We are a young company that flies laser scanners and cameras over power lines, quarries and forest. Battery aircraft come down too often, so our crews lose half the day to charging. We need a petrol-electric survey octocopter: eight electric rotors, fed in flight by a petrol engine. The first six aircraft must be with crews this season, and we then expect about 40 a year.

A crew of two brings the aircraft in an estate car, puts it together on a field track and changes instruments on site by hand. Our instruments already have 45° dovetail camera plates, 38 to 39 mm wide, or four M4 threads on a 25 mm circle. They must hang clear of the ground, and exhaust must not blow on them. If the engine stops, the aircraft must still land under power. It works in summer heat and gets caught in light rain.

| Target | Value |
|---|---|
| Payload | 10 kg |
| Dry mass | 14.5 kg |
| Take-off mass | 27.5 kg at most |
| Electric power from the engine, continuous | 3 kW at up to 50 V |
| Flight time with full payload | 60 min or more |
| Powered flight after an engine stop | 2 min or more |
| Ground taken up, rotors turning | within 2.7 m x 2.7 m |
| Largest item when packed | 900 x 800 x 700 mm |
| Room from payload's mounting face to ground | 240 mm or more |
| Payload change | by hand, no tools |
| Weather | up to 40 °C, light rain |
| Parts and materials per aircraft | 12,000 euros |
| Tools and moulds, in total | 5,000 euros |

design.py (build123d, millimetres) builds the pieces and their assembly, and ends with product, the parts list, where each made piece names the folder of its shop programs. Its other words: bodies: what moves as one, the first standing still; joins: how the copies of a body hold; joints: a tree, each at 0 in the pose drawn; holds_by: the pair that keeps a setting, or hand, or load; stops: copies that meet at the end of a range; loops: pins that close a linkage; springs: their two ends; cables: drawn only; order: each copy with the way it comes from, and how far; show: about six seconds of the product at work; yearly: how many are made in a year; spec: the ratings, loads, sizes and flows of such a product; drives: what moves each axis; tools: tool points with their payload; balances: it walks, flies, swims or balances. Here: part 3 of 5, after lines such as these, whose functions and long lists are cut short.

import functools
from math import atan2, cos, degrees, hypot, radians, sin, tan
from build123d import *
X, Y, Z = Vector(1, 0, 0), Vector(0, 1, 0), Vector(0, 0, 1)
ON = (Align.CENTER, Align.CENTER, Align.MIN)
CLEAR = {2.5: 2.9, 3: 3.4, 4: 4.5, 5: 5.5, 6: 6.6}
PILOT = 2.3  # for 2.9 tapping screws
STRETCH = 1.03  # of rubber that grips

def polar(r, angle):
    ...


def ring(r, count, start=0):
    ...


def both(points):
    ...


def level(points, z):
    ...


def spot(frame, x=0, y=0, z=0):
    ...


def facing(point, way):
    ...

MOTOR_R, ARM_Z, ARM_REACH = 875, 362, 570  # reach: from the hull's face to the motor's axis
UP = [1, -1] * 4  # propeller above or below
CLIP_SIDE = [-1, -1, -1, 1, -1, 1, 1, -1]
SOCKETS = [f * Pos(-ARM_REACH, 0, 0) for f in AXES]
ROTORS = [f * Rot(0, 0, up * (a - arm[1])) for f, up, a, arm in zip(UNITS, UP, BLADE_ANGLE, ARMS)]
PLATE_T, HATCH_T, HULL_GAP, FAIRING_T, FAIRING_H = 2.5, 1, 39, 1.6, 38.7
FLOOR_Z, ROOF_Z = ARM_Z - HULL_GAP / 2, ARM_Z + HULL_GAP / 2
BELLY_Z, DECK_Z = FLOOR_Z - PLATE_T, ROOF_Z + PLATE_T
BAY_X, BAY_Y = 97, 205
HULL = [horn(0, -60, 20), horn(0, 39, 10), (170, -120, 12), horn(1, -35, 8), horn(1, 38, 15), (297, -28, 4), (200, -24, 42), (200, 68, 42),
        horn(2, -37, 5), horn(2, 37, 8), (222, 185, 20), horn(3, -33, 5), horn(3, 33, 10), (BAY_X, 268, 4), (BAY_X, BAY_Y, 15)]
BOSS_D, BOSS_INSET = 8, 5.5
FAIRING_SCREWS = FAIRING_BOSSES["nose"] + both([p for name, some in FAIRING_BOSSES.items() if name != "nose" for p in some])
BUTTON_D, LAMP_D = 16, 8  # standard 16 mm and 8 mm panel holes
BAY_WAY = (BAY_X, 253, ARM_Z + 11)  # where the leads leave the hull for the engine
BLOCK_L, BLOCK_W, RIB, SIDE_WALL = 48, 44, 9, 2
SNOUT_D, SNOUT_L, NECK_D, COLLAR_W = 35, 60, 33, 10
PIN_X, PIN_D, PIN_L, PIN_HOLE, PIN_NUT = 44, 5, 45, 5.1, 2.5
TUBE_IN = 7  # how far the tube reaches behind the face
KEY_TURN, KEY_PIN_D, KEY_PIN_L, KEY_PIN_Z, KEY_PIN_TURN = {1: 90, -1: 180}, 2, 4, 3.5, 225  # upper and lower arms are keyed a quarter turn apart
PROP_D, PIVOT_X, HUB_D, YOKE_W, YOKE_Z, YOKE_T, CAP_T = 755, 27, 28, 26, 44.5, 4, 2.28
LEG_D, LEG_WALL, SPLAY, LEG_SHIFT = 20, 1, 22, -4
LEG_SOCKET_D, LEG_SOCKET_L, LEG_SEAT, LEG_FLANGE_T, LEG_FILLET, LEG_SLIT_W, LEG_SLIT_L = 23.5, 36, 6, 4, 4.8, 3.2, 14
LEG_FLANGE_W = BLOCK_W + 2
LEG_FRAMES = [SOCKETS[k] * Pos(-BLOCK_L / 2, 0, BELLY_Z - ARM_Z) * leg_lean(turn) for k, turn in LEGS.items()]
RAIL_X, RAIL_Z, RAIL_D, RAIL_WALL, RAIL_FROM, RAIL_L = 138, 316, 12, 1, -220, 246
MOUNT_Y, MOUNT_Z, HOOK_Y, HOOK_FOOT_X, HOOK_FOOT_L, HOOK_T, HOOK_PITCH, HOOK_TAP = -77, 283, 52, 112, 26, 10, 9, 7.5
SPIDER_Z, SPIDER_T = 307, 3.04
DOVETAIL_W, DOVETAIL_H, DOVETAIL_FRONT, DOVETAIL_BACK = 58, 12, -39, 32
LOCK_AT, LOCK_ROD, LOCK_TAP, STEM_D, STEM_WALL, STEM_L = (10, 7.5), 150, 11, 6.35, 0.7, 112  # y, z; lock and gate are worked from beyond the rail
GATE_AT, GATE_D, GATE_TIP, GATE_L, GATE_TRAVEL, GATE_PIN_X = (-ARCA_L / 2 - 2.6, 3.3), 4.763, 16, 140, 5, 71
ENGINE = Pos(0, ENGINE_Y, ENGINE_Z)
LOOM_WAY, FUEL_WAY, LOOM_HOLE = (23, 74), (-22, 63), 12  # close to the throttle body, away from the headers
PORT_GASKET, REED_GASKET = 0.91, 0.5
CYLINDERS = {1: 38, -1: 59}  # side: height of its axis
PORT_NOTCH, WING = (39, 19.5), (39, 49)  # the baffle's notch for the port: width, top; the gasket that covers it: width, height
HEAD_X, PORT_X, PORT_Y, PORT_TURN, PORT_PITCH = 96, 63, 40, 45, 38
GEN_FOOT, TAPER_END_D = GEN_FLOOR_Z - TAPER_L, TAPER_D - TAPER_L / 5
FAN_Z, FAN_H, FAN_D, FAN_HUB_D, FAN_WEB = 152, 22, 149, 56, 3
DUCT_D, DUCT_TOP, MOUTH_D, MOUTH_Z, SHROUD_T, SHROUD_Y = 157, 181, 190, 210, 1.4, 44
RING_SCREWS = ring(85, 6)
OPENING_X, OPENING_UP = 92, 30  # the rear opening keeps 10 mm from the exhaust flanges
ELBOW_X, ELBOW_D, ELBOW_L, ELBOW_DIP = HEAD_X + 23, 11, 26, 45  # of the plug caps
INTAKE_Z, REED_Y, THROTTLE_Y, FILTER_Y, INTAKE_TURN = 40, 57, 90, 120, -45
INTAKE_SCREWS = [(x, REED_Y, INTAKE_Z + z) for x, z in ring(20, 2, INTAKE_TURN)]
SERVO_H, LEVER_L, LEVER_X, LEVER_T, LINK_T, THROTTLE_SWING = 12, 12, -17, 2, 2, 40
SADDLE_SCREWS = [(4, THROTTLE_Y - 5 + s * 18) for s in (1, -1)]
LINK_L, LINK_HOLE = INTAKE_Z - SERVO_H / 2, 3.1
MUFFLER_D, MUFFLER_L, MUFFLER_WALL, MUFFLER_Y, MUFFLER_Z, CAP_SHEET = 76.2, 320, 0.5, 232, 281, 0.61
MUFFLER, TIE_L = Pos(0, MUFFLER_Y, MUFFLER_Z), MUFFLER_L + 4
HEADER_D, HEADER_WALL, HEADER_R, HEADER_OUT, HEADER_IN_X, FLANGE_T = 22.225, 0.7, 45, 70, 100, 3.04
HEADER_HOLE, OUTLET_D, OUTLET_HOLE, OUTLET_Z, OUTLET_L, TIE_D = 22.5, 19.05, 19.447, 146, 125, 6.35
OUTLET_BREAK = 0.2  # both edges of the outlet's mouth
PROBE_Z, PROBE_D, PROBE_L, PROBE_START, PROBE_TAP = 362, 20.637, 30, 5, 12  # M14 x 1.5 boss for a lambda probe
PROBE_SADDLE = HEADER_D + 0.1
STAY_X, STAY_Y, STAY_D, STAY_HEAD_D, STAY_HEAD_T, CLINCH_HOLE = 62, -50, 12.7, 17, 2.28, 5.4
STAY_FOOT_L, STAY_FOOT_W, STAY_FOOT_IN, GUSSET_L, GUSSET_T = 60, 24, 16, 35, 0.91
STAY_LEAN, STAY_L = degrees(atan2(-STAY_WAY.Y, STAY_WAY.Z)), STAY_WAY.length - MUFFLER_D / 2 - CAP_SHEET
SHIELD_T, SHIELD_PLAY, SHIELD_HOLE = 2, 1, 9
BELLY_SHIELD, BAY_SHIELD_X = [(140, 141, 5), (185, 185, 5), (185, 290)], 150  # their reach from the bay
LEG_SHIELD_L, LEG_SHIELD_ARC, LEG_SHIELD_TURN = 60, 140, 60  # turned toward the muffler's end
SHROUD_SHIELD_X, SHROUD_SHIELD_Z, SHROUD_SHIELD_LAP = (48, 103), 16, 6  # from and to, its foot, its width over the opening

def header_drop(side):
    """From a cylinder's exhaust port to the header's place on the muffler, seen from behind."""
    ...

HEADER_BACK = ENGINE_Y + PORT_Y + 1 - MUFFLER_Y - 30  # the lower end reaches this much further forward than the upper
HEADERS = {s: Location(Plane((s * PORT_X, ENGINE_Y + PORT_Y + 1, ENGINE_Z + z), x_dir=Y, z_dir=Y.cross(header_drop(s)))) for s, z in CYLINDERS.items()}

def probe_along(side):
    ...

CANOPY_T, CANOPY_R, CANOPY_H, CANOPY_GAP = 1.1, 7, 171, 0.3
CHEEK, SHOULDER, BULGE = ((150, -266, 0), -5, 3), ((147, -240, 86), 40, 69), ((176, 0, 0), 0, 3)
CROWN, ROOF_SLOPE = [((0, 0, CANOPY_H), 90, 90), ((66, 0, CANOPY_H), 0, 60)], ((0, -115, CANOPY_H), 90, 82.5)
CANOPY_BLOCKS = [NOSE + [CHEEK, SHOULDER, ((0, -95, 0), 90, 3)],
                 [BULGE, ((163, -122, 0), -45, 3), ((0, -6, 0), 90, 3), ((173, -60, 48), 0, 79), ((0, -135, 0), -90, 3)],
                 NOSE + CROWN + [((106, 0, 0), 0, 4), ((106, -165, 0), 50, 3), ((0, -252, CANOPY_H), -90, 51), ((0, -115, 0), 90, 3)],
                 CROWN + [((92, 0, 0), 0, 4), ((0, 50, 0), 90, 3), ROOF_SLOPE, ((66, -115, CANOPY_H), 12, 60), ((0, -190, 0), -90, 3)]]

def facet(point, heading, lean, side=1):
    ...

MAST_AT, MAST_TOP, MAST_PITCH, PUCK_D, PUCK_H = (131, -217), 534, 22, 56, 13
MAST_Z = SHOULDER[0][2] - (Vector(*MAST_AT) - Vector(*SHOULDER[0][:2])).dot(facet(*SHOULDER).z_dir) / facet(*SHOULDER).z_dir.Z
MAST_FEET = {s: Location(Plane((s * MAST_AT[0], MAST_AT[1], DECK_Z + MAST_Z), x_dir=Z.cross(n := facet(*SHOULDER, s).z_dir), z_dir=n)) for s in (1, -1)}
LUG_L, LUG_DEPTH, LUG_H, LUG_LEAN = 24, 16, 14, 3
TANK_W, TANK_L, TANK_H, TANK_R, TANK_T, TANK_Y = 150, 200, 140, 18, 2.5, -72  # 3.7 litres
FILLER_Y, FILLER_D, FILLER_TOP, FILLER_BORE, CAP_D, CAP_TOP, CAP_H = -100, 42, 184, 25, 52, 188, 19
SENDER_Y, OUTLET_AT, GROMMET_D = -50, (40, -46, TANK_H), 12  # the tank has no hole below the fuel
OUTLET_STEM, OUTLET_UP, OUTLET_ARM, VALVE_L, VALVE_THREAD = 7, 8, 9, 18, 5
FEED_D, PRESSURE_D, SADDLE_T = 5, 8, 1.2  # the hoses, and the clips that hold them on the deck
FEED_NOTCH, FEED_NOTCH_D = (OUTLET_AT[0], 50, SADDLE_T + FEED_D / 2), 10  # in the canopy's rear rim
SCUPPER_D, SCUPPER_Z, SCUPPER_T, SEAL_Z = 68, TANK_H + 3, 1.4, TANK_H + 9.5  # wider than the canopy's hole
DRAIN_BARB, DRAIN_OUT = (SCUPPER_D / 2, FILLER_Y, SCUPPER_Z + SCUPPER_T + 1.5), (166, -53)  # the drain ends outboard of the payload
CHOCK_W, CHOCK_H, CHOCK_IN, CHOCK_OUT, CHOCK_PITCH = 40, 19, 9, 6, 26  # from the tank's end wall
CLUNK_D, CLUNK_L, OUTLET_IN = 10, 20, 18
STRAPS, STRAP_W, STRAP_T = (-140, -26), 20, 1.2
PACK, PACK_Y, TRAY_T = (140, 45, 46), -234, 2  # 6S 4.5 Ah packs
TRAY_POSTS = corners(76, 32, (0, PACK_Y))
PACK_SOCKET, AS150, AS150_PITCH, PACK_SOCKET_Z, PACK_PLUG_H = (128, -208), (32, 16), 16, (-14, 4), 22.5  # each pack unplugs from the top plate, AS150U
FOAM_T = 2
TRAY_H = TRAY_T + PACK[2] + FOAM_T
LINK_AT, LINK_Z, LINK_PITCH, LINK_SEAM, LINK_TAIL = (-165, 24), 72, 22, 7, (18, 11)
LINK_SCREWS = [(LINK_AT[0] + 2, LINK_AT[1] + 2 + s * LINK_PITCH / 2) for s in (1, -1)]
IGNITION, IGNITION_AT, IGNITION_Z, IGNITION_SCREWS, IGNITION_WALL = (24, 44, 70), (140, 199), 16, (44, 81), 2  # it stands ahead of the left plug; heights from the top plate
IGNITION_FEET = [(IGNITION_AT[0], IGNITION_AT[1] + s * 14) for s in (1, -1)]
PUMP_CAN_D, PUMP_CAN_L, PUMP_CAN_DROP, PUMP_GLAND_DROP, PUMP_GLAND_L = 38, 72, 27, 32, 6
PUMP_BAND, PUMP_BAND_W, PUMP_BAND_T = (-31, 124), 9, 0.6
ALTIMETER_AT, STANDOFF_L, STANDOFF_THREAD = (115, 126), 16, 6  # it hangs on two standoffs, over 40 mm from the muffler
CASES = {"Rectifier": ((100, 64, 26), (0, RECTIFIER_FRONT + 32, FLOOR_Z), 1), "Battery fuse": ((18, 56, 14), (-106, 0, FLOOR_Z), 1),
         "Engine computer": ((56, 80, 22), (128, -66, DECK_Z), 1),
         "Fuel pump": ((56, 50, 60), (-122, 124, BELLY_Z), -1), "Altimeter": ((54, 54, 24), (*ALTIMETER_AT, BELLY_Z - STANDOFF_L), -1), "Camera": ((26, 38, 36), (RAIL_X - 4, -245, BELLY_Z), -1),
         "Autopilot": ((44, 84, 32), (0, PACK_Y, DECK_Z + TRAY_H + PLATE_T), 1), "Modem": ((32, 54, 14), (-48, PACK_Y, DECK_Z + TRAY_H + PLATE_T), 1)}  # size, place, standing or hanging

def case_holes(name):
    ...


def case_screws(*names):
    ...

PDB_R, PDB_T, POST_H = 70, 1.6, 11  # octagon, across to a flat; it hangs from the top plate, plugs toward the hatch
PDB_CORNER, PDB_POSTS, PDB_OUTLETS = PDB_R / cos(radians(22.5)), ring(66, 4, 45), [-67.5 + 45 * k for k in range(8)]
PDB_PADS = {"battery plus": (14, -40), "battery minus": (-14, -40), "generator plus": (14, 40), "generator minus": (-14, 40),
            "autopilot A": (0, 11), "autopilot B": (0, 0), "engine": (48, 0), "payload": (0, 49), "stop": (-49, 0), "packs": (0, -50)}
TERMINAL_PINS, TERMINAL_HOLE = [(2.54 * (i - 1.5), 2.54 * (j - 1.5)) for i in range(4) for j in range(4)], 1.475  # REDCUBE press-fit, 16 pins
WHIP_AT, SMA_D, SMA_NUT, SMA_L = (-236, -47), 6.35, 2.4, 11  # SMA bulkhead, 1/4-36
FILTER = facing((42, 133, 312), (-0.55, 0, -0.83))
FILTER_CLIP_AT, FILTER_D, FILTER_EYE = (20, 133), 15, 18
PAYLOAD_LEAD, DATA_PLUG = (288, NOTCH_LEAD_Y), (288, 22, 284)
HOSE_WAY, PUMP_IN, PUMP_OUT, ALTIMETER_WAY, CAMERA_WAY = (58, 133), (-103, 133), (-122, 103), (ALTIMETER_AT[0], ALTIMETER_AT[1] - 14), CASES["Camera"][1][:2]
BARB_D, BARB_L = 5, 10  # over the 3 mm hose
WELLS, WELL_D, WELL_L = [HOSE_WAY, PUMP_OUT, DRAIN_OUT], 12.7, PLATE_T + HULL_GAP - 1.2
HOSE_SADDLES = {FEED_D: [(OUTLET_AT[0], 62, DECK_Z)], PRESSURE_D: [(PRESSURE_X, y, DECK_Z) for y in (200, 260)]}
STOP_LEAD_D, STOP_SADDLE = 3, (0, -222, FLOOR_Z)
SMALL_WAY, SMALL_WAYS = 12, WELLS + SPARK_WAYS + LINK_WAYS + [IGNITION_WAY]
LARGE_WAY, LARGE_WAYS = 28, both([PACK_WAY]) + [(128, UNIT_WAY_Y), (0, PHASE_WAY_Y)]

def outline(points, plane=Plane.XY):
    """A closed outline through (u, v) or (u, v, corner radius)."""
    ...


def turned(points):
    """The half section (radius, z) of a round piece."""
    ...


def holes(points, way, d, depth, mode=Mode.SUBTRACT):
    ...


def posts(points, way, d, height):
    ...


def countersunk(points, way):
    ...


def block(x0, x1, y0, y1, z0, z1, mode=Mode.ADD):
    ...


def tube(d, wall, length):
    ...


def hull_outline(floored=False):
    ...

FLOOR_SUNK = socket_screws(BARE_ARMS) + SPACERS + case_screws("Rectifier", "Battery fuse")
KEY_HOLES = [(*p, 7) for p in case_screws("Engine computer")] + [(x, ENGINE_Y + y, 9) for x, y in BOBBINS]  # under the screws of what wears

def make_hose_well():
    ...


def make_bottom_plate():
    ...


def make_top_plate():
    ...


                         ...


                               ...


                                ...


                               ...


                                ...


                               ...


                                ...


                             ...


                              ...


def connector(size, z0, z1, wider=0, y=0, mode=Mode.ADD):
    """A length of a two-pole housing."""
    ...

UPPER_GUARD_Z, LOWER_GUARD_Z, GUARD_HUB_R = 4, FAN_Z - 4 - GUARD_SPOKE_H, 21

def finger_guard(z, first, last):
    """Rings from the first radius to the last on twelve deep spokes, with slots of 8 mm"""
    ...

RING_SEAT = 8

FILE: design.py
def make_inlet_ring():
    """z from the top of the shroud."""
    r, h = DUCT_D / 2, MOUTH_Z - DUCT_TOP
    with BuildPart() as p:
        posts(level(RING_SCREWS, 0), Z, 8.5, h - 3)
        revolve(turned([(r - SHROUD_T, 0), (r + 2.5, 0), (r + 2.5, 15, 15), (MOUTH_D / 2, h - 1.5), (MOUTH_D / 2, h), (r - SHROUD_T, h)]), Axis.Z)
        revolve(turned([(0, 0), (r - SHROUD_T, 0), (r - SHROUD_T, 14, 18), (MOUTH_D / 2 - 2, h), (0, h)]), Axis.Z, mode=Mode.SUBTRACT)
        add(finger_guard(UPPER_GUARD_Z, 8, 68))
        holes(level(RING_SCREWS, 0), Z, 3.2, h)
        holes(level(RING_SCREWS, RING_SEAT), Z, 6.2, h)
    return p.part


def make_spark_plug():
    """M10 x 1, z from its seat."""
    with BuildPart() as p:
        revolve(turned([(0, -9), (5, -9), (5, 0), (7, 0), (7, 12), (4.5, 12), (4.5, 26), (0, 26)]), Axis.Z)
        with BuildSketch(Plane.XY.offset(5)):
            RegularPolygon(7.05, 6, major_radius=False)
        extrude(amount=6)
    return p.part


def make_plug_cap():
    with BuildPart() as p:
        revolve(turned([(4.5 / STRETCH, 13), (9, 13), (9, 31, 2), (0, 31), (0, 26), (4.5 / STRETCH, 26)]), Axis.Z)
        posts([(5, 0, ELBOW_X - HEAD_X)], X, ELBOW_D, ELBOW_L - 5)
    return p.part


INJECTOR, FUEL_INLET = (0, -12, 24), (FUEL_WAY[0], FUEL_WAY[1] - THROTTLE_Y, -16)  # the injector's socket, the root of the barb


def make_throttle_body():
    """With its injector, which a drilling in the body feeds from below; origin on the butterfly's shaft."""
    face = REED_Y - THROTTLE_Y
    with BuildPart() as p:
        posts([(0, face, 0)], Y, 28, FILTER_Y - REED_Y + 8)
        with BuildSketch(Plane.XZ.offset(-face)):
            SlotOverall(50, 30, rotation=INTAKE_TURN)
        extrude(amount=-5)
        posts([(LEVER_X + 0.2, 0, 0)], X, 10, -2 * LEVER_X - 0.4)
        posts([(0, INJECTOR[1], 0)], Z, 14, 30)
        posts([FUEL_INLET], Z, 9, 4 - FUEL_INLET[2])
        posts([(*FUEL_INLET[:2], 0)], X, 7, 12)
        posts([FUEL_INLET], -Z, BARB_D, BARB_L)
        holes([(0, face, 0)], Y, 20, FILTER_Y)
        holes([(LEVER_X, 0, 0)], X, 4.1, -2 * LEVER_X)
        holes([(x, face, z - INTAKE_Z) for x, _, z in INTAKE_SCREWS], Y, CLEAR[4], 5)
    return p.part


def make_reed_gasket():
    with BuildPart() as p:
        with BuildSketch(Plane.XZ):
            SlotOverall(50, 30, rotation=INTAKE_TURN)
        extrude(amount=REED_GASKET)
        holes([(0, 0, 0)], -Y, 20, REED_GASKET)
        holes([(x, 0, z - INTAKE_Z) for x, _, z in INTAKE_SCREWS], -Y, CLEAR[4], REED_GASKET)
    return p.part


CLIP_X = LEVER_X - LEVER_T - LINK_T - 0.3


def lever():
    """An arm toward +y with a pin for the link, grooved for a DIN 6799 2.3 clip."""
    with BuildPart() as p:
        with BuildSketch(Plane.YZ.offset(LEVER_X)):
            with Locations((LEVER_L / 2, 0)):
                SlotCenterToCenter(LEVER_L, 7)
        extrude(amount=-LEVER_T)
        posts([(LEVER_X, LEVER_L, 0)], -X, 3, LEVER_X - CLIP_X)
        posts([(CLIP_X, LEVER_L, 0)], -X, 2.3, 0.65)
        posts([(CLIP_X - 0.65, LEVER_L, 0)], -X, 3, 1)
    return p.part


def make_butterfly():
    with BuildPart() as p:
        add(lever())
        posts([(LEVER_X, 0, 0)], X, 4, -2 * LEVER_X)
        posts([(-LEVER_X, 0, 0)], X, 7, 1)
        posts([(0, -0.35, -0.35)], (0, 1, 1), 19.4, 1)
    return p.part


def make_servo():
    with BuildPart() as p:
        block(LEVER_X + 0.5, LEVER_X + 28, -17, 6, -SERVO_H / 2, SERVO_H / 2)
        holes([(LEVER_X, 0, 0)], X, 5.1, 6)
    return p.part


def make_servo_horn():
    with BuildPart() as p:
        add(lever())
        posts([(LEVER_X, 0, 0)], X, 5, 5.9)
    return p.part


def make_servo_saddle():
    """z from the cradle, y from the servo's shaft"""
    ends = [(x, y - THROTTLE_Y, 0) for x, y in SADDLE_SCREWS]
    with BuildPart() as p:
        block(-4, 14, ends[1][1] - 5, ends[0][1] + 5, 0, 3)
        block(-4, 14, -19, 8, 0, SERVO_H + 2)
        block(LEVER_X - 2, -4, -19, -8, 0, SERVO_H + 2)
        block(LEVER_X + 0.2, LEVER_X + 28.3, -17.3, 6.3, 0, SERVO_H + 0.2, Mode.SUBTRACT)
        holes(ends, Z, CLEAR[3], 3)
        block(0, 15, 0, 4, 0, 9, Mode.SUBTRACT)  # for the servo's lead
    return p.part


def make_throttle_link():
    with BuildPart() as p:
        with BuildSketch():
            with Locations((LINK_L / 2, 0)):
                SlotCenterToCenter(LINK_L, 8)
        extrude(amount=LINK_T)
        holes([(0, 0, 0), (LINK_L, 0, 0)], Z, LINK_HOLE, LINK_T)
    return p.part


def make_e_clip():
    with BuildPart() as p:
        add(tube(6, 1.85, 0.6))
        block(0, 4, -0.95, 0.95, 0, 0.6, Mode.SUBTRACT)
    return p.part


def make_air_filter():
    """A pleated element between two caps; the outer cap has a rolled rim and a centre nut."""
    with BuildPart() as p:
        revolve(turned([(14 / STRETCH, 0), (18, 0), (18, 8), (27, 8, 1), (27, 12), (25, 12), (25, 31), (27, 31), (27, 35.5, 1), (24.5, 35.5), (24, 34.5), (0, 36), (0, 32), (14 / STRETCH, 32)]), Axis.Z)
        with BuildSketch(Plane.XY.offset(12)):
            with PolarLocations(25, 24):
                Rectangle(3, 3, rotation=45)
        extrude(amount=19, mode=Mode.SUBTRACT)
        with BuildSketch(Plane.XY.offset(35)):
            RegularPolygon(5, 6, major_radius=False)
        extrude(amount=4)
    return p.part


# ================================================================ exhaust
def flange_outline():
    with BuildSketch() as s:
        Circle(15)
        with Locations(*both([(PORT_PITCH / 2, 0)])):
            Circle(5.5)
        make_hull()
    return s.sketch


def make_port_gasket():
    """Soft aluminium. Its wings cover the baffle's notch, and end 6 mm short of the shroud; x toward the head"""
    with BuildPart() as p:
        with BuildSketch():
            RectangleRounded(*WING, 5)
        extrude(amount=PORT_GASKET)
        holes([(0, 0, 0)], Z, 21, PORT_GASKET)
        holes(level(ring(PORT_PITCH / 2, 2, 90 - PORT_TURN), 0), Z, CLEAR[4], PORT_GASKET)
    return p.part


def make_header_flange():
    with BuildPart() as p:
        extrude(flange_outline(), FLANGE_T)
        holes([(0, 0, 0)], Z, HEADER_HOLE, FLANGE_T)
        holes(both([(PORT_PITCH / 2, 0, 0)]), Z, CLEAR[4], FLANGE_T)
    return p.part


def header(side):
    """x toward the tail, y from the port down to the muffler."""
    drop = round(header_drop(side).length, 1)
    with BuildPart() as p:
        with BuildLine() as path:
            FilletPolyline((0, 0), (HEADER_OUT, 0), (HEADER_OUT, drop), (-HEADER_BACK, drop), radius=HEADER_R)
        with BuildSketch(Plane.YZ):
            Circle(HEADER_D / 2)
            Circle(HEADER_D / 2 - HEADER_WALL, mode=Mode.SUBTRACT)
        sweep(path=path.line)
        holes([(HEADER_OUT, probe_along(side), 0)], X, 10, HEADER_D)
    return p.part


def make_left_header(): return header(1)
def make_right_header(): return header(-1)


def make_probe_boss():
    """z from the header's axis, which lies along y."""
    with BuildPart() as p:
        posts([(0, 0, PROBE_START)], Z, PROBE_D, PROBE_L - PROBE_START)
        holes([(0, 0, 0)], Z, 12.5, PROBE_L)
        holes([(0, 0, PROBE_L)], -Z, 14, PROBE_TAP)
        holes([(0, -PROBE_D, 0)], Y, PROBE_SADDLE, 2 * PROBE_D)
    return p.part


def make_probe_plug():
    with BuildPart() as p:
        with BuildSketch():
            RegularPolygon(12, 6, major_radius=False)
        extrude(amount=9)
        chamfer(p.edges().group_by(Axis.Z)[-1], 1)
        posts([(0, 0, 0)], -Z, 14, 9)
    return p.part


def make_muffler_shell():
    """Each end is melted down with its flush cap into one round bead."""
    with BuildPart() as p:
        posts([(-MUFFLER_L / 2, 0, 0)], X, MUFFLER_D, MUFFLER_L)
        holes([(-MUFFLER_L / 2, 0, 0)], X, MUFFLER_D - 2 * MUFFLER_WALL, MUFFLER_L)
        holes(both([(HEADER_IN_X, 0, 0)]), Y, HEADER_HOLE, MUFFLER_D)
        holes([(0, 0, 0)], -Z, OUTLET_HOLE, MUFFLER_D)
    return p.part


def muffler_disc(vents):
    with BuildPart() as p:
        Cylinder(MUFFLER_D / 2 - MUFFLER_WALL - 0.1, CAP_SHEET, align=ON)
        holes([(0, 0, 0)], Z, TIE_D + 0.15, CAP_SHEET)
        if vents:
            holes(level(ring(24, vents), 0), Z, 10, CAP_SHEET)
    return p.part


def make_muffler_cap(): return muffler_disc(0)
def make_muffler_baffle(): return muffler_disc(8)
def make_tie_tube(): return tube(TIE_D, HEADER_WALL, TIE_L)


def make_outlet_pipe():
    """z from its mouth."""
    with BuildPart() as p:
        add(tube(OUTLET_D, HEADER_WALL, OUTLET_L))
        chamfer(p.edges().group_by(Axis.Z)[0], OUTLET_BREAK)
    return p.part


def make_muffler_stay():
    """z out from its foot."""
    with BuildPart() as p:
        add(tube(STAY_D, HEADER_WALL, STAY_L + 2))
        split(bisect_by=Plane((0, 0, STAY_L), z_dir=(0, sin(radians(STAY_LEAN)), cos(radians(STAY_LEAN)))), keep=Keep.BOTTOM)
    return p.part


def make_stay_head():
    return tube(STAY_HEAD_D, (STAY_HEAD_D - CLINCH_HOLE) / 2, STAY_HEAD_T)


def make_stay_foot():
    """A doubler rolled to the shell; origin on the muffler's axis"""
    r, half = MUFFLER_D / 2, degrees(STAY_FOOT_W / MUFFLER_D)
    with BuildPart() as p:
        with BuildSketch(Plane.XZ.rotated((-half, 0, 0))):
            with Locations((0, r + CAP_SHEET / 2)):
                Rectangle(STAY_FOOT_L, CAP_SHEET)
        revolve(axis=Axis.X, revolution_arc=2 * half)
    return p.part


def make_stay_gusset():
    with BuildPart() as p:
        extrude(outline([(0, 0), (GUSSET_L, 0), (GUSSET_L, 3), (3, GUSSET_L), (0, GUSSET_L)]), GUSSET_T)
    return p.part


# ================================================================ heat shields
def make_belly_shield():
    """z from its foil. It stands out past the plate's edge to shade it, and leaves every screw free"""
    (pump_w, pump_l, _), pump_at, _ = CASES["Fuel pump"]
    with BuildPart() as p:
        with BuildSketch():
            add(hull_outline())
            offset(amount=SHIELD_T)
            add(outline(BELLY_SHIELD + [(-q[0], *q[1:]) for q in BELLY_SHIELD[::-1]]), mode=Mode.INTERSECT)
            with Locations(*[Pos(0, 0, -ARM_Z) * f for f in SOCKETS[3:5]]):
                RectangleRounded(2 * (BLOCK_L + SHIELD_PLAY), LEG_FLANGE_W + 2 * SHIELD_PLAY, 5, mode=Mode.SUBTRACT)
            with Locations(pump_at[:2]):
                RectangleRounded(pump_w + 2 * SHIELD_T, pump_l + 2 * SHIELD_T, 2, mode=Mode.SUBTRACT)
        extrude(amount=SHIELD_T)
        holes(level(FLOOR_SUNK + FAIRING_SCREWS + KEY_HOLES, 0), Z, SHIELD_HOLE, SHIELD_T)
    return p.part


def bay_shield(side):
    """Round the corner of a bay fairing."""
    with BuildPart() as p:
        with BuildSketch():
            add(hull_outline())
            offset(amount=SHIELD_T)
            add(hull_outline(), mode=Mode.SUBTRACT)
        extrude(amount=FAIRING_H)
        block(0, side * BAY_SHIELD_X, BAY_Y + HULL[-1][2], BELLY_SHIELD[-1][1], 0, FAIRING_H, Mode.INTERSECT)
        if side == 1:
            with BuildSketch(Plane.YZ.offset(BAY_X)):
                with Locations((BAY_WAY[1], FAIRING_H)):
                    SlotCenterToCenter(2 * (FLOOR_Z + FAIRING_H - BAY_WAY[2]), SMALL_WAY + 4, rotation=90)
            extrude(amount=-SHIELD_T, mode=Mode.SUBTRACT)
    return p.part


def make_left_bay_shield(): return bay_shield(1)
def make_right_bay_shield(): return bay_shield(-1)


def make_leg_shield():
    """z down the leg, x toward the muffler"""
    with BuildPart() as p:
        with BuildSketch(Plane.XZ.rotated((0, 0, -LEG_SHIELD_ARC / 2))):
            with Locations((LEG_D / 2, 0)):
                Rectangle(SHIELD_T, LEG_SHIELD_L, align=Align.MIN)
        revolve(axis=Axis.Z, revolution_arc=LEG_SHIELD_ARC)
    return p.part


def case_shield(name):
    """On the tail side of a unit that hangs"""
    w, l, h = CASES[name][0]
    with BuildPart() as p:
        block(-w / 2, w / 2, -l / 2, -l / 2 - SHIELD_T, 0, h)
    return p.part


def shroud_shield(side):
    """Folded round the edge of the opening where a header leaves it."""
    (near, far), top = SHROUD_SHIELD_X, CYLINDERS[side] + OPENING_UP
    with BuildPart() as p:
        block(side * near, side * far, SHROUD_Y, SHROUD_Y + SHIELD_T, SHROUD_SHIELD_Z, top + SHROUD_SHIELD_LAP)
        with BuildSketch(Plane.XZ.offset(-SHROUD_Y)):
            add(outline([(side * near, SHROUD_SHIELD_Z), (side * OPENING_X, SHROUD_SHIELD_Z), (side * OPENING_X, top, 2), (side * near, top)]))
        extrude(amount=SHROUD_T, dir=-Y)
        block(0, side * (OPENING_X - SHIELD_T), 0, 2 * SHROUD_Y, 0, top - SHIELD_T, Mode.SUBTRACT)
    return p.part


def make_left_shroud_shield(): return shroud_shield(1)
def make_right_shroud_shield(): return shroud_shield(-1)

# ================================================================ canopy, tank, battery
def canopy_body(wall, below=10):
    """The faceted blocks with rounded edges, wall inside their outer faces."""
    with BuildPart() as p:
        for facets in CANOPY_BLOCKS:
            with BuildPart() as one:
                block(-300, 300, -400, 400, -below, 300)
                for f in facets:
                    for side in (1, -1):
                        split(bisect_by=facet(*f, side).offset(-wall), keep=Keep.BOTTOM)
                fillet(one.edges().filter_by(lambda e: e.center().Z > 1 - below), CANOPY_R - wall)
    return p.part


def mast_holes(side):
    """Two screws and the lead, in the canopy's coordinates."""
    return [(spot(MAST_FEET[side], x) - Z * DECK_Z, d) for x, d in ((MAST_PITCH / 2, 3.5), (-MAST_PITCH / 2, 3.5), (0, 8))]


def make_canopy():
    with BuildPart() as p:
        add(canopy_body(0))
        add(canopy_body(CANOPY_T, 12), mode=Mode.SUBTRACT)
        split(bisect_by=Plane.XY.offset(CANOPY_GAP))
        holes([(0, FILLER_Y, CANOPY_H - 10)], Z, CAP_D + 5, 20)
        holes([FEED_NOTCH], -Y, FEED_NOTCH_D, 5)
        for side in (1, -1):
            for point, d in mast_holes(side):
                holes([point + facet(*SHOULDER, side).z_dir], -facet(*SHOULDER, side).z_dir, d, 4)
    return p.part


DOUBLER_T, DOUBLER_L = 3, 58


def mast_doubler(side):
    """An angle bonded inside shoulder and cheek, which spreads a knock on the mast"""
    normal = facet(*SHOULDER, side).z_dir
    with BuildPart() as p:
        for inset, mode in ((0, Mode.ADD), (DOUBLER_T, Mode.SUBTRACT)):
            with BuildPart(mode=mode) as one:
                block(side * (MAST_AT[0] - 30), side * 200, MAST_AT[1] - DOUBLER_L / 2, MAST_AT[1] + DOUBLER_L / 2, MAST_Z - 26, 200)
                split(bisect_by=facet(*SHOULDER, side).offset(-CANOPY_T - inset), keep=Keep.BOTTOM)
                split(bisect_by=facet(*CHEEK, side).offset(-CANOPY_T - inset - 0.3), keep=Keep.BOTTOM)
                fillet(one.edges().sort_by_distance((side * 160, MAST_AT[1], MAST_Z + 10))[0], CANOPY_R - CANOPY_T - inset)
        for point, d in mast_holes(side):
            holes([point], -normal, d, 8)
    return p.part


def make_left_doubler(): return mast_doubler(1)
def make_right_doubler(): return mast_doubler(-1)


def make_canopy_lug():
    """Bonded inside the canopy; x outward from its face"""
    with BuildPart() as p:
        extrude(outline([(0, 0), (-LUG_H * tan(radians(LUG_LEAN)), LUG_H), (-4, LUG_H), (-LUG_DEPTH, 8), (-LUG_DEPTH, 0)], Plane.XZ), LUG_L / 2, both=True)
        holes([(-LUG_DEPTH / 2 - 1, 0, 0)], Z, 4, 7)
    return p.part


def make_insert():
    with BuildPart() as p:
        revolve(turned([(1.5, 0), (2, 0), (2, -5), (1.5, -5)]), Axis.Z)
    return p.part


MAST_H = MAST_TOP - DECK_Z - MAST_Z
PUCK_SCREWS = [(0, s * 19) for s in (1, -1)]


def make_mast():
    """Its foot slopes down toward +x, as the shoulder does."""
    foot = Plane((0, 0, 0), x_dir=Y, z_dir=(cos(radians(SHOULDER[2])), 0, sin(radians(SHOULDER[2]))))
    with BuildPart() as p:
        revolve(turned([(0, -10), (9, -10), (9, MAST_H - 17), (14, MAST_H - 17, 1), (14, MAST_H - 8, 1.5), (PUCK_D / 2 - 2, MAST_H - 6, 2), (PUCK_D / 2 - 2, MAST_H), (0, MAST_H)]), Axis.Z)
        split(bisect_by=foot)
        with BuildSketch(foot):
            SlotCenterToCenter(MAST_PITCH, 9)
        extrude(amount=9)
        holes([(0, 0, -10)], Z, 13, MAST_H + 10)
        holes([(0, 0, MAST_H)], -Z, 23, 14)
        block(0, 15, -2.5, 2.5, MAST_H - 27, MAST_H - 13, Mode.SUBTRACT)
        holes([foot.from_local_coords((s * MAST_PITCH / 2, 0, 0)) for s in (1, -1)], foot.z_dir, PILOT, 9)
        holes(level(PUCK_SCREWS, MAST_H), -Z, CLEAR[3], 12)
        holes(level(PUCK_SCREWS, MAST_H - 4), -Z, 6.5, 12)
    return p.part


def make_gnss_antenna():
    with BuildPart() as p:
        revolve(turned([(0, 0), (PUCK_D / 2, 0, 1), (PUCK_D / 2, PUCK_H - 3, 4), (0, PUCK_H)]), Axis.Z)
        holes(level(PUCK_SCREWS, 0), Z, 3, 6)
    return p.part


def tank_body(wall):
    with BuildPart() as p:
        block(wall - TANK_W / 2, TANK_W / 2 - wall, TANK_Y - TANK_L / 2 + wall, TANK_Y + TANK_L / 2 - wall, wall, TANK_H - wall)
        fillet(p.edges(), TANK_R - wall)
    return p.part


def make_tank():
    with BuildPart() as p:
        add(tank_body(0))
        add(tank_body(TANK_T), mode=Mode.SUBTRACT)
        holes([(0, FILLER_Y, TANK_H)], -Z, FILLER_BORE, 5)
        holes([(0, SENDER_Y, TANK_H), OUTLET_AT], -Z, GROMMET_D, 5)
    return p.part


def make_filler_neck():
    """Spin-welded onto the tank; z from its rim"""
    with BuildPart() as p:
        r, foot, bore = FILLER_D / 2, TANK_H - FILLER_TOP, FILLER_BORE / 2
        revolve(turned([(r - 2.5, 0), (r, 0), (r, foot + 3, 2), (r + 5, foot + 3), (r + 5, foot), (bore, foot), (bore, foot + 3), (r - 2.5, foot + 6)]), Axis.Z)
    return p.part


def make_tank_cap():
    """z from the neck's rim."""
    with BuildPart() as p:
        top = CAP_TOP - FILLER_TOP
        revolve(turned([(0, 0), (FILLER_D / 2, 0), (FILLER_D / 2, top - CAP_H), (CAP_D / 2, top - CAP_H), (CAP_D / 2, top, 4), (0, top)]), Axis.Z)
        holes(level(ring(CAP_D / 2 + 2, 12), top - CAP_H + 3), Z, 7, CAP_H)
    return p.part


def make_scupper():
    """Catches spilt petrol and rain under the canopy's hole, and leads them to the drain hose."""
    r, neck, floor = SCUPPER_D / 2, FILLER_D / 2, SCUPPER_Z + SCUPPER_T
    with BuildPart() as p:
        revolve(turned([(neck + 2.5, SCUPPER_Z), (r, SCUPPER_Z), (r, CANOPY_H), (r - SCUPPER_T, CANOPY_H), (r - SCUPPER_T, floor), (neck + 3, floor), (neck + 3, SEAL_Z + 3), (neck + 0.3, SEAL_Z + 3),
                        (neck + 0.3, SEAL_Z + 1.4), (neck + 1.6, SEAL_Z + 1.4), (neck + 1.6, SEAL_Z - 1.4), (neck + 0.3, SEAL_Z - 1.4), (neck + 0.3, SCUPPER_Z + 2.5)]), Axis.Z)
        for point, heading, lean in (CROWN[0], ROOF_SLOPE):
            split(bisect_by=facet(tuple(Vector(point) - Y * FILLER_Y), heading, lean).offset(-CANOPY_T - 0.4), keep=Keep.BOTTOM)
        posts([(r - 1, 0, DRAIN_BARB[2])], X, BARB_D, BARB_L + 1)
        holes([(r - 2, 0, DRAIN_BARB[2])], X, 3, BARB_L + 2)
    return p.part


def make_scupper_seal():
    with BuildPart() as p:
        Torus(FILLER_D / 2 + 1, 1)
    return p.part


def make_tank_chock():
    """Stops the tank fore and aft; y out from its end wall"""
    with BuildPart() as p:
        block(-CHOCK_W / 2, CHOCK_W / 2, -CHOCK_IN, CHOCK_OUT, 0, CHOCK_H)
        holes([(-CHOCK_W / 2, -TANK_R, TANK_R)], X, 2 * TANK_R + 0.4, CHOCK_W)
        holes(both([(CHOCK_PITCH / 2, 1.5, 0)]), Z, PILOT, 9)
    return p.part


TANK_PLUG = [(GROMMET_D / 2 * STRETCH, 0), (GROMMET_D / 2 * STRETCH, -TANK_T - 0.3), (GROMMET_D / 2 + 0.8, -TANK_T - 0.3), (GROMMET_D / 2 - 0.5, -8)]  # its lip springs out behind the wall


def make_level_sender():
    with BuildPart() as p:
        revolve(turned([(0, 8), (11, 8, 1), (11, 0), *TANK_PLUG, (3, -10), (3, 10 - TANK_H), (0, 10 - TANK_H)]), Axis.Z)
    return p.part


def make_outlet_grommet():
    """z out of the tank's wall"""
    with BuildPart() as p:
        revolve(turned([(OUTLET_STEM / 2 / STRETCH, 2), (9, 2), (9, 0), *TANK_PLUG, (OUTLET_STEM / 2 / STRETCH, -8)]), Axis.Z)
    return p.part


def make_tank_outlet():
    """An elbow with a barb inside the tank for the pickup hose."""
    with BuildPart() as p:
        revolve(turned([(0, OUTLET_UP + 5), (5, OUTLET_UP + 5, 1), (5, 2), (OUTLET_STEM / 2, 2), (OUTLET_STEM / 2, -9), (BARB_D / 2, -10), (BARB_D / 2, -OUTLET_IN), (0, -OUTLET_IN)]), Axis.Z)
        posts([(0, 0, OUTLET_UP)], Y, 9, OUTLET_ARM)
        holes([(0, 0, -OUTLET_IN)], Z, 3, OUTLET_IN + OUTLET_UP + 2)
        holes([(0, 0, OUTLET_UP)], Y, 3, OUTLET_ARM)
        holes([(0, OUTLET_ARM, OUTLET_UP)], -Y, 6, VALVE_THREAD + 1)
    return p.part


def make_fuel_valve():
    """Only the pump's suction opens it: it holds 70 mbar, and a full tank stands 22 mbar over the lowest hose.
    z from its seat."""
    with BuildPart() as p:
        with BuildSketch():
            RegularPolygon(5, 6, major_radius=False)
        extrude(amount=VALVE_L)
        posts([(0, 0, 0)], -Z, 6, VALVE_THREAD)
        posts([(0, 0, VALVE_L)], Z, BARB_D, BARB_L)
        holes([(0, 0, -VALVE_THREAD)], Z, 3, VALVE_THREAD + VALVE_L + BARB_L)
    return p.part


def saddle(d):
    """A clip on a self-adhesive base, for a hose or lead that runs along y"""
    with BuildPart() as p:
        block(-d / 2 - 4, d / 2 + 4, -6, 6, 0, SADDLE_T)
        block(-d / 2 - SADDLE_T, d / 2 + SADDLE_T, -3, 3, 0, SADDLE_T + 0.9 * d)
        holes([(0, -3, SADDLE_T + d / 2)], Y, d, 6)
    return p.part


def make_clunk():
    """A weighted strainer on the pickup hose: it follows the last of the fuel."""
    with BuildPart() as p:
        revolve(turned([(0, 0), (CLUNK_D / 2, 0, 2), (CLUNK_D / 2, CLUNK_L - 7, 1), (BARB_D / 2, CLUNK_L - 7), (BARB_D / 2, CLUNK_L), (1.5, CLUNK_L), (1.5, 2), (0, 2)]), Axis.Z)
    return p.part


def make_tank_strap():
    """Webbing round the tank and under the top plate."""
    with BuildPart() as p:
        for t, mode in ((STRAP_T, Mode.ADD), (0, Mode.SUBTRACT)):
            w = TANK_W / 2 + t
            extrude(outline([(w, -PLATE_T - t, 1 + t), (w, TANK_H + t, TANK_R + t), (-w, TANK_H + t, TANK_R + t), (-w, -PLATE_T - t, 1 + t)], Plane.XZ), STRAP_W / 2, both=True, mode=mode)
    return p.part


PACK_PLACES = [(0, PACK_Y + s * (PACK[1] / 2 + 0.2)) for s in (1, -1)]


def make_battery_tray():
    """Round the two packs, open at each end for their leads"""
    w, l = PACK[0] / 2 + 0.4, PACK[1] + 0.6
    with BuildPart() as p:
        block(-w - TRAY_T, w + TRAY_T, PACK_Y - l - TRAY_T, PACK_Y + l + TRAY_T, 0, TRAY_H)
        posts(level(TRAY_POSTS, 0), Z, 10, TRAY_H)
        block(-w, w, PACK_Y - l, PACK_Y + l, TRAY_T, TRAY_H, Mode.SUBTRACT)
        block(-w - 10, w + 10, PACK_Y - 24, PACK_Y + 24, 14, TRAY_H, Mode.SUBTRACT)
        block(-w + 16, w - 16, PACK_Y - l - 5, PACK_Y + l + 5, 16, TRAY_H, Mode.SUBTRACT)
        block(-w + 16, w - 16, PACK_Y - 28, PACK_Y + 28, 0, TRAY_T, Mode.SUBTRACT)
        for s in (0, 1):
            holes(level(TRAY_POSTS, s * TRAY_H), (1 - 2 * s) * Z, 4, 8)
    return p.part


def make_battery_pack():
    with BuildPart() as p:
        Box(*PACK, align=ON)
        fillet(p.edges(), 3)
    return p.part


def make_pack_socket():
    """z from the top plate, in which it is bonded"""
    with BuildPart() as p:
        connector(AS150, *PACK_SOCKET_Z)
        connector(AS150, 0, 2, 2)
        connector(AS150, PACK_SOCKET_Z[0] + 4, PACK_SOCKET_Z[1], -1.5, mode=Mode.SUBTRACT)
    return p.part


def make_pack_plug():
    with BuildPart() as p:
        connector(AS150, PACK_SOCKET_Z[1], PACK_SOCKET_Z[1] + PACK_PLUG_H)
        connector(AS150, PACK_SOCKET_Z[0] + 4.5, PACK_SOCKET_Z[1], -1.5)
    return p.part


def make_battery_foam():
    """As the lid squeezes it"""
    with BuildPart() as p:
        block(10 - PACK[0] / 2, 30, PACK_Y - PACK[1] + 4, PACK_Y + PACK[1] - 4, 0, FOAM_T)
    return p.part


def deck_outline():
    with BuildSketch() as s:
        with Locations((0, PACK_Y)):
            RectangleRounded(2 * TRAY_POSTS[0][0] + 12, 2 * PACK[1] + 4, 14)
        with Locations((48, PACK_Y)):
            RectangleRounded(32, 60, 8, mode=Mode.SUBTRACT)
    return s.sketch


def make_avionics_deck():
    """The battery's lid"""
    with BuildPart() as p:
        extrude(deck_outline(), PLATE_T)
        holes(level(TRAY_POSTS, 0), Z, CLEAR[3], PLATE_T)
        countersunk(level(case_screws("Autopilot", "Modem"), 0), Z)
    return p.part


# ================================================================ electrics and small fittings
def make_power_board():
    """The bare board"""
    with BuildPart() as p:
        extrude(outline(ring(PDB_CORNER, 8)), PDB_T)
        holes(level(PDB_POSTS, 0), Z, 3.2, PDB_T)
        holes([(x + u, y + v, 0) for name, (x, y) in PDB_PADS.items() if name.endswith(("plus", "minus")) for u, v in TERMINAL_PINS], Z, TERMINAL_HOLE, PDB_T)
    return p.part


def case(name):
    """A bought unit in its housing, z from the face that it is screwed down by."""
    (w, l, h), place, _ = CASES[name]
    with BuildPart() as p:
        with BuildSketch():
            RectangleRounded(w, l, 3)
        extrude(amount=h)
        holes(level(case_holes(name), 0), Z, 3, 7)
        if name == "Rectifier":
            for k in range(-6, 7):
                block(7 * k - 2, 7 * k + 2, -l, l, h - 8, h, Mode.SUBTRACT)
        if name == "Autopilot":
            block(-w, w, 18, l, 16, h, Mode.SUBTRACT)
            block(-w, w, -20, -l, 16, h, Mode.SUBTRACT)
        if name == "Fuel pump":
            for (x, y), z, way in ((PUMP_IN, h, Z), (PUMP_OUT, 0, -Z)):
                posts([(x - place[0], place[1] - y, z)], way, BARB_D, BARB_L)
            posts([(0, 0, PUMP_CAN_DROP)], X, PUMP_CAN_D, w / 2 + PUMP_CAN_L)
            with BuildSketch(Plane.YZ.offset(-w / 2)):  # the gland of its lead
                with Locations((0, PUMP_GLAND_DROP)):
                    RegularPolygon(6, 6, major_radius=False)
            extrude(amount=-PUMP_GLAND_L)
        if name == "Camera":
            posts([(0, 0, BELLY_Z - RAIL_Z - 1)], Y, 24, l / 2 + 5)
    return p.part


def make_standoff():
    """z from its tapped end"""
    with BuildPart() as p:
        with BuildSketch():
            RegularPolygon(5.5 / 2, 6, major_radius=False)
        extrude(amount=-STANDOFF_L)
        posts([(0, 0, -STANDOFF_L)], -Z, 3, STANDOFF_THREAD)
        holes([(0, 0, 0)], -Z, 3, 7)
    return p.part


def make_pump_band():
    """A steel band round the pump's motor; z from the underside of the hull, to which its boss is screwed."""
    with BuildPart() as p:
        posts([(-PUMP_BAND_W / 2, 0, -PUMP_CAN_DROP)], X, PUMP_CAN_D + 2 * PUMP_BAND_T, PUMP_BAND_W)
        posts([(0, 0, 0)], -Z, 7, PUMP_CAN_DROP)
        holes([(-PUMP_BAND_W / 2, 0, -PUMP_CAN_DROP)], X, PUMP_CAN_D, PUMP_BAND_W)
        holes([(0, 0, 0)], -Z, 3, 7)
    return p.part


def make_ignition_unit():
    """z from the top plate."""
    with BuildPart() as p:
        with BuildSketch(Plane.XY.offset(IGNITION_Z)):
            RectangleRounded(*IGNITION[:2], 3)
        extrude(amount=IGNITION[2])
        holes([(0, IGNITION[1] / 2, z) for z in IGNITION_SCREWS], -Y, 3, 7)
    return p.part


def make_ignition_post():
    """The unit stands on its foot, and is screwed to its back; a web braces the back on the engine's side."""
    w, l, top = IGNITION[0] / 2, IGNITION[1] / 2, IGNITION_Z + IGNITION[2]
    seats = [(0, y - IGNITION_AT[1], 0) for _, y in IGNITION_FEET]
    with BuildPart() as p:
        block(-w - 0.2, w, l, l + IGNITION_WALL, 0, top)
        extrude(outline([(-l, 0), (l + IGNITION_WALL, 0), (l + IGNITION_WALL, top), (l - 4, top), (-l, IGNITION_Z)], Plane.YZ.offset(-w - 0.2)), IGNITION_WALL, -X)
        block(-w - 0.2, w, -l, l, 0, IGNITION_WALL)
        posts(seats, Z, BOSS_D, IGNITION_Z)
        holes(seats, Z, PILOT, 9)
        holes([(0, l, z) for z in IGNITION_SCREWS], Y, CLEAR[3], IGNITION_WALL)
    return p.part


def make_panel_button():
    """z out of the panel; M16 x 1."""
    with BuildPart() as p:
        revolve(turned([(0, 3), (5.5, 3, 1), (5.5, 1.5), (6.5, 1.5), (6.5, 2.5), (8, 2.5), (9.2, 1), (9.2, 0), (BUTTON_D / 2, 0), (BUTTON_D / 2, -14), (6, -14), (6, -24), (0, -24)]), Axis.Z)
    return p.part


def make_status_lamp():
    with BuildPart() as p:
        revolve(turned([(0, 2.5), (3, 2.5, 1.5), (3, 1), (5, 1), (5, 0), (LAMP_D / 2, 0), (LAMP_D / 2, -14), (0, -14)]), Axis.Z)
    return p.part


def make_antenna_jack():
    """z from the top of the bottom plate."""
    with BuildPart() as p:
        revolve(turned([(0, 10), (2.5, 10), (2.5, 3), (5, 3), (5, 0), (SMA_D / 2, 0), (SMA_D / 2, -SMA_L), (0, -SMA_L)]), Axis.Z)
    return p.part


def make_whip_antenna():
    """z down from the end of its jack."""
    with BuildPart() as p:
        revolve(turned([(0, 0), (SMA_D / 2, 0), (SMA_D / 2, -4.5), (5, -4.5), (5, 2), (7.5, 3), (7.5, 112, 20), (3.2, 132, 20), (2.6, 206, 2), (0, 206)]), Axis.Z)
    return p.part


def make_link_post():
    """A hollow column that holds the battery link up where a hand finds it"""
    with BuildPart() as p:
        seats = [(x - LINK_AT[0], y - LINK_AT[1], 0) for x, y in LINK_SCREWS]
        for wall, mode in ((0, Mode.ADD), (1.6, Mode.SUBTRACT)):
            for z, y, length in ((0, 2, LINK_PITCH + 11), (LINK_Z - 2 * wall, 0, 15)):
                with BuildSketch(Plane.XY.offset(z)):
                    with Locations((2, y)):
                        RectangleRounded(22 - 2 * wall, length - 2 * wall, 4 - wall)
            loft(mode=mode)
        for seat in seats:
            block(-8, 12, seat[1] - 2.9, seat[1] + 2.9, 0, 11)
        holes(seats, Z, PILOT, 9)
        with BuildSketch(Plane((2, 0, LINK_Z))):
            RectangleRounded(LINK_TAIL[0] + 0.2, LINK_TAIL[1] + 0.2, 3.1)
        extrude(amount=-4, mode=Mode.SUBTRACT)
    return p.part


def make_link_socket():
    """Its contacts reach down into the post"""
    with BuildPart() as p:
        block(-14, 12, -7.5, 7.5, 0, LINK_SEAM)
        connector(LINK_TAIL, -16, 0)
        connector(LINK_TAIL, -12.5, LINK_SEAM, -1.2, mode=Mode.SUBTRACT)
    return p.part


def make_battery_link():
    """Pulled out by hand, it parts the two packs."""
    with BuildPart() as p:
        extrude(outline([(-14, LINK_SEAM), (12, LINK_SEAM), (12, 20, 3), (-14, 20, 6)], Plane.XZ), 7.5, both=True)
        connector(LINK_TAIL, -12, LINK_SEAM, -1.2)
    return p.part


def make_fuel_filter():
    with BuildPart() as p:
        revolve(turned([(1.5, -8), (2.5, -8), (2.5, 0), (FILTER_D / 2, 0, 1), (FILTER_D / 2, 30, 1), (2.5, 30), (2.5, 38), (1.5, 38)]), Axis.Z)
    return p.part


def make_hose_coupling():
    with BuildPart() as p:
        revolve(turned([(2.5, 30), (7.5, 30, 1), (7.5, 43, 2), (2.5, 43), (2.5, 48), (1.5, 48), (1.5, 38), (2.5, 38)]), Axis.Z)
    return p.part


def make_filter_clip():
    """z from the underside of the hull"""
    eye = Pos(-FILTER_CLIP_AT[0], -FILTER_CLIP_AT[1], -BELLY_Z) * FILTER
    with BuildPart() as p:
        posts([(0, 0, 0)], -Z, 12, 12)
        extrude(outline([(-4, -10), (5, -10), (15, -25), (7, -30)], Plane.XZ), 4.5, both=True)
        posts([spot(eye, z=1)], Plane(eye).z_dir, FILTER_EYE + 5, 8)
        holes([spot(eye, z=-10)], Plane(eye).z_dir, FILTER_EYE, 50)
        holes([(0, 0, 0)], -Z, PILOT, 10)
    return p.part


def grommet(hole, wall, lip, grips=0):
    """Round a hole's edge, z from one face of the wall."""
    with BuildPart() as p:
        r, bore = hole / 2, grips / 2 or hole / 2 - lip
        revolve(turned([(bore, -lip), (r + lip, -lip), (r + lip, 0), (r, 0), (r, wall), (r + lip, wall), (r + lip, wall + lip), (bore, wall + lip)]), Axis.Z)
    return p.part


def make_payload_plug():
    with BuildPart() as p:
        Box(8, 6, 15, align=ON)
    return p.part


# ================================================================ standard fasteners: origin under the head, shank toward -z
def screw(standard, d, length):
    head, high, key = {"ISO4762": {2.5: (4.5, 2.5, 2), 3: (5.5, 3, 2.5), 4: (7, 4, 3), 6: (10, 6, 5)}, "ISO7380": {2.5: (4.7, 1.4, 1.5), 3: (5.7, 1.65, 2), 4: (7.6, 2.2, 2.5), 5: (9.5, 2.75, 3)},
                       "ISO10642": {3: (6.72, 0, 2)}, "TAPPING": {2.9: (5.5, 2.4, 2)}}[standard][d]
    top = {"ISO4762": [(d / 2, 0), (head / 2, 0), (head / 2, high - 0.3), (head / 2 - 0.3, high)], "ISO10642": [(d / 2, (d - head) / 2), (head / 2, 0)]}.get(
        standard, [(d / 2, 0), (head / 2, 0), (head / 2, 0.15 * high), (0.42 * head, 0.55 * high), (0.27 * head, high)])
    tip = [(0.3, -length), (d / 2, 2.3 - length)] if standard == "TAPPING" else [(0.38 * d, -length), (d / 2, 0.12 * d - length)]
    with BuildPart() as p:
        revolve(turned([(0, -length)] + tip + top + [(0, high)]), Axis.Z)
        with BuildSketch(Plane.XY.offset(high)):
            RegularPolygon(key / 2, 6, major_radius=False)
        extrude(amount=-0.4 * d, mode=Mode.SUBTRACT)
    return p.part


def nut(d, flats, high, collar=0):
    with BuildPart() as p:
        with BuildSketch():
            RegularPolygon(flats / 2, 6, major_radius=False)
        extrude(amount=high)
        if collar:
            posts([(0, 0, high)], Z, flats - 0.4, collar)
        holes([(0, 0, 0)], Z, d, high + collar)
    return p.part


def dowel(d, length):
    with BuildPart() as p:
        Cylinder(d / 2, length, align=ON)
        chamfer(p.edges().filter_by(GeomType.CIRCLE), 0.15 * d)
    return p.part


def stud(d, length):
    with BuildPart() as p:
        posts([(0, 0, 0)], -Z, d, length)
    return p.part


def make_clinch_nut():
    with BuildPart() as p:
        revolve(turned([(2, -0.9), (CLINCH_HOLE / 2, -0.9), (CLINCH_HOLE / 2, 0), (3.95, 0), (3.95, 2), (2, 2)]), Axis.Z)
    return p.part


SCREWS = {"Socket screw": ("ISO10642", 3, 10), "Spacer screw": ("ISO10642", 3, 10), "Leg socket screw": ("ISO4762", 3, 14), "Collar screw": ("ISO4762", 3, 14), "Hook clamp screw": ("ISO4762", 3, 12), "Fairing screw": ("TAPPING", 2.9, 9.5),
          "Post screw": ("ISO10642", 3, 8), "Board screw": ("ISO7380", 3, 6), "Hatch screw": ("ISO7380", 3, 10), "Stop screw": ("ISO4762", 4, 14), "Hood screw": ("TAPPING", 2.9, 9.5), "Clamp screw": ("ISO7380", 3, 8),
          "Sunk unit screw": ("ISO10642", 3, 8), "Unit screw": ("ISO7380", 3, 8), "Sleeve screw": ("ISO4762", 2.5, 12),
          "Cross bolt": ("ISO4762", 3, 40), "Motor screw": ("ISO7380", 4, 10), "Cover screw": ("ISO7380", 2.5, 16), "Shaft screw": ("ISO7380", 5, 12), "Hub screw": ("ISO4762", 3, 25),
          "Hanger screw": ("ISO7380", 3, 8), "Hook screw": ("ISO7380", 3, 12), "Damper screw": ("ISO7380", 3, 6), "Damper bolt": ("ISO4762", 3, 40),
          "Dovetail screw": ("ISO7380", 3, 10), "Bobbin screw": ("ISO7380", 4, 8), "Cradle screw": ("ISO4762", 4, 10), "Engine screw": ("ISO7380", 5, 12), "Crank screw": ("ISO4762", 6, 16),
          "Stator screw": ("ISO4762", 3, 25), "Fan screw": ("ISO7380", 3, 8),
          "Shroud screw": ("TAPPING", 2.9, 13), "Ring screw": ("TAPPING", 2.9, 16), "Intake screw": ("ISO4762", 4, 12), "Saddle screw": ("ISO7380", 3, 8), "Flange screw": ("ISO4762", 4, 10),
          "Stay screw": ("ISO4762", 4, 12), "Canopy screw": ("ISO7380", 3, 8), "Tray screw": ("ISO7380", 3, 8), "Mast screw": ("TAPPING", 2.9, 13), "Antenna screw": ("ISO7380", 3, 8), "Holder screw": ("TAPPING", 2.9, 9.5),
          "Chock screw": ("TAPPING", 2.9, 9.5), "Guide screw": ("TAPPING", 2.9, 9.5)}
FLIP = Rot(180, 0, 0)
ALONG_X = Rot(0, 90, 0)
ON_FLOOR, ON_DECK, MOUNT = Pos(0, 0, FLOOR_Z), Pos(0, 0, DECK_Z), Pos(0, MOUNT_Y, MOUNT_Z)
THROTTLE, SERVO = ENGINE * Pos(0, THROTTLE_Y, INTAKE_Z), ENGINE * Pos(0, THROTTLE_Y, SERVO_H / 2)
TUBE_ROOTS = [f * Pos(-TUBE_IN, 0, 0) * ALONG_X for f in SOCKETS]
KEYED = [f * Rot(0, 0, KEY_TURN[up]) for f, up in zip(TUBE_ROOTS, UP)]
ARM_COLLARS = [f * Location(Plane((SNOUT_L - COLLAR_W / 2, 0, 0), x_dir=s * Y, z_dir=s * X)) * Pos(0, 0, -COLLAR_W / 2) for f, s in zip(SOCKETS, CLIP_SIDE)]
LEG_COLLARS = [f * Pos(0, 0, LEG_SOCKET_L - COLLAR_W) * Rot(0, 0, -90) for f in LEG_FRAMES]
LEG_SHIELDS = [f * Pos(0, 0, LEG_SOCKET_L + SHIELD_PLAY) * Rot(0, 0, s * LEG_SHIELD_TURN) for f, s in zip(LEG_FRAMES[1:3], (1, -1))]
PINS = [f * Location(Plane((PIN_X, 0, 0), x_dir=Z, z_dir=s * Y)) for f, s in zip(SOCKETS, CLIP_SIDE)]
PIVOTS = [[f * Rot(0, 0, a) * Pos(PIVOT_X, 0, 0) for a in (0, 180)] for f in ROTORS]
HOOKS = [Location(Plane((s * RAIL_X, MOUNT_Y + y, RAIL_Z), x_dir=s * X, z_dir=-s * Y)) * Pos(0, 0, -HOOK_T / 2) for s in (1, -1) for y in (HOOK_Y, -HOOK_Y)]
PLUGS = {s: ENGINE * Location(Plane((s * HEAD_X, 0, z), x_dir=(0, *polar(1, 180 + ELBOW_DIP)), z_dir=s * X)) for s, z in CYLINDERS.items()}

PROBES = [HEADERS[s] * Pos(HEADER_OUT, probe_along(s), 0) * ALONG_X for s in CYLINDERS]
STAYS = MUFFLER * Rot(STAY_LEAN, 0, 0)
STAY_ROOTS = {s: STAYS * Pos(s * STAY_X, 0, MUFFLER_D / 2 + CAP_SHEET) for s in (1, -1)}
FAN, DOVETAIL = ENGINE * Pos(0, 0, FAN_Z), Pos(0, MOUNT_Y, SPIDER_Z - DOVETAIL_H)
LOCK, GATE = (DOVETAIL * Pos(0, y, z) * ALONG_X for y, z in (LOCK_AT, GATE_AT))
PACK_SOCKETS = [Pos(x, y, DECK_Z) * Rot(0, 0, 90) for x, y in both([PACK_SOCKET])]
UNIT_FRAMES = {name: Pos(place) * Rot(90 - 90 * up, 0, 0) for name, (_, place, up) in CASES.items()}
CRANK_ENDS, CRANK_WASHER_T = [ENGINE * Pos(0, 0, GEN_FOOT) * FLIP, FAN * Pos(0, 0, FAN_H)], 3
PAYLOAD_PLUG_Z, PUMP_FOOT = 262, BELLY_Z - CASES["Fuel pump"][0][2]
OUTLET = ON_DECK * Pos(OUTLET_AT)
VALVE, IGNITION_FRAME = OUTLET * facing((0, OUTLET_ARM, OUTLET_UP), Y), Pos(*IGNITION_AT, DECK_Z)
HOSE_CLIPS = [VALVE * Pos(0, 0, VALVE_L + 4), FILTER * Pos(0, 0, -6), FILTER * Pos(0, 0, 44), Pos(*PUMP_IN, PUMP_FOOT - 7), Pos(*PUMP_OUT, BELLY_Z + 5),
              THROTTLE * facing(FUEL_INLET, -Z) * Pos(0, 0, 4), ON_DECK * facing(DRAIN_BARB, X) * Pos(0, 0, 4)]

if __name__ == "__main__":
    fastener = functools.cache(lambda name: screw(*SCREWS[name]))

    def each(piece, places):
        return [place * piece for place in places]

    def heads_up(name, points, z, frame=Location()):
        return each(fastener(name), [frame * Pos(x, y, z) for x, y in points])

    def heads_down(name, points, z, frame=Location()):
        return each(fastener(name), [frame * Pos(x, y, z) * FLIP for x, y in points])

    def on(frames, *moves):
        return [f * m for f in frames for m in moves]

    def lift(*heights):
        return [Pos(0, 0, z) for z in heights]

    insert = make_insert()
    pivots = [f for pair in PIVOTS for f in pair]
    assembly = Compound(children=[
        Pos(0, 0, BELLY_Z) * make_bottom_plate(),  # Bottom plate-1
        Pos(0, 0, ROOF_Z) * make_top_plate(),  # Top plate-1
        *each(grommet(SMALL_WAY, PLATE_T, 1.5), [Pos(x, y, ROOF_Z) for x, y in SMALL_WAYS]),  # Small grommet
        *each(grommet(LARGE_WAY, PLATE_T, 1.5), [Pos(x, y, ROOF_Z) for x, y in LARGE_WAYS]),  # Large grommet
        *each(make_hose_well(), [Pos(x, y, BELLY_Z) for x, y in WELLS]),  # Hose well
        Pos(*PAYLOAD_LEAD, BELLY_Z) * grommet(8, PLATE_T, 1),  # Payload grommet-1
        *each(saddle(FEED_D), map(Pos, HOSE_SADDLES[FEED_D])),  # Feed saddle
        *each(saddle(PRESSURE_D), map(Pos, HOSE_SADDLES[PRESSURE_D])),  # Pressure saddle
        Pos(STOP_SADDLE) * saddle(STOP_LEAD_D),  # Lead saddle-1
        ON_FLOOR * make_nose_fairing(),  # Nose fairing-1
        ON_FLOOR * make_left_cheek_fairing(),  # Left cheek fairing-1
        ON_FLOOR * make_right_cheek_fairing(),  # Right cheek fairing-1
        ON_FLOOR * make_left_notch_fairing(),  # Left notch fairing-1
        ON_FLOOR * make_right_notch_fairing(),  # Right notch fairing-1
        ON_FLOOR * make_left_flank_fairing(),  # Left flank fairing-1
        ON_FLOOR * make_right_flank_fairing(),  # Right flank fairing-1
        ON_FLOOR * make_left_bay_fairing(),  # Left bay fairing-1
        ON_FLOOR * make_right_bay_fairing(),  # Right bay fairing-1
        facing(BAY_WAY, X) * grommet(SMALL_WAY, FAIRING_T, 1.5),  # Bay grommet-1
        *heads_down("Fairing screw", FAIRING_SCREWS, BELLY_Z),  # Fairing screw
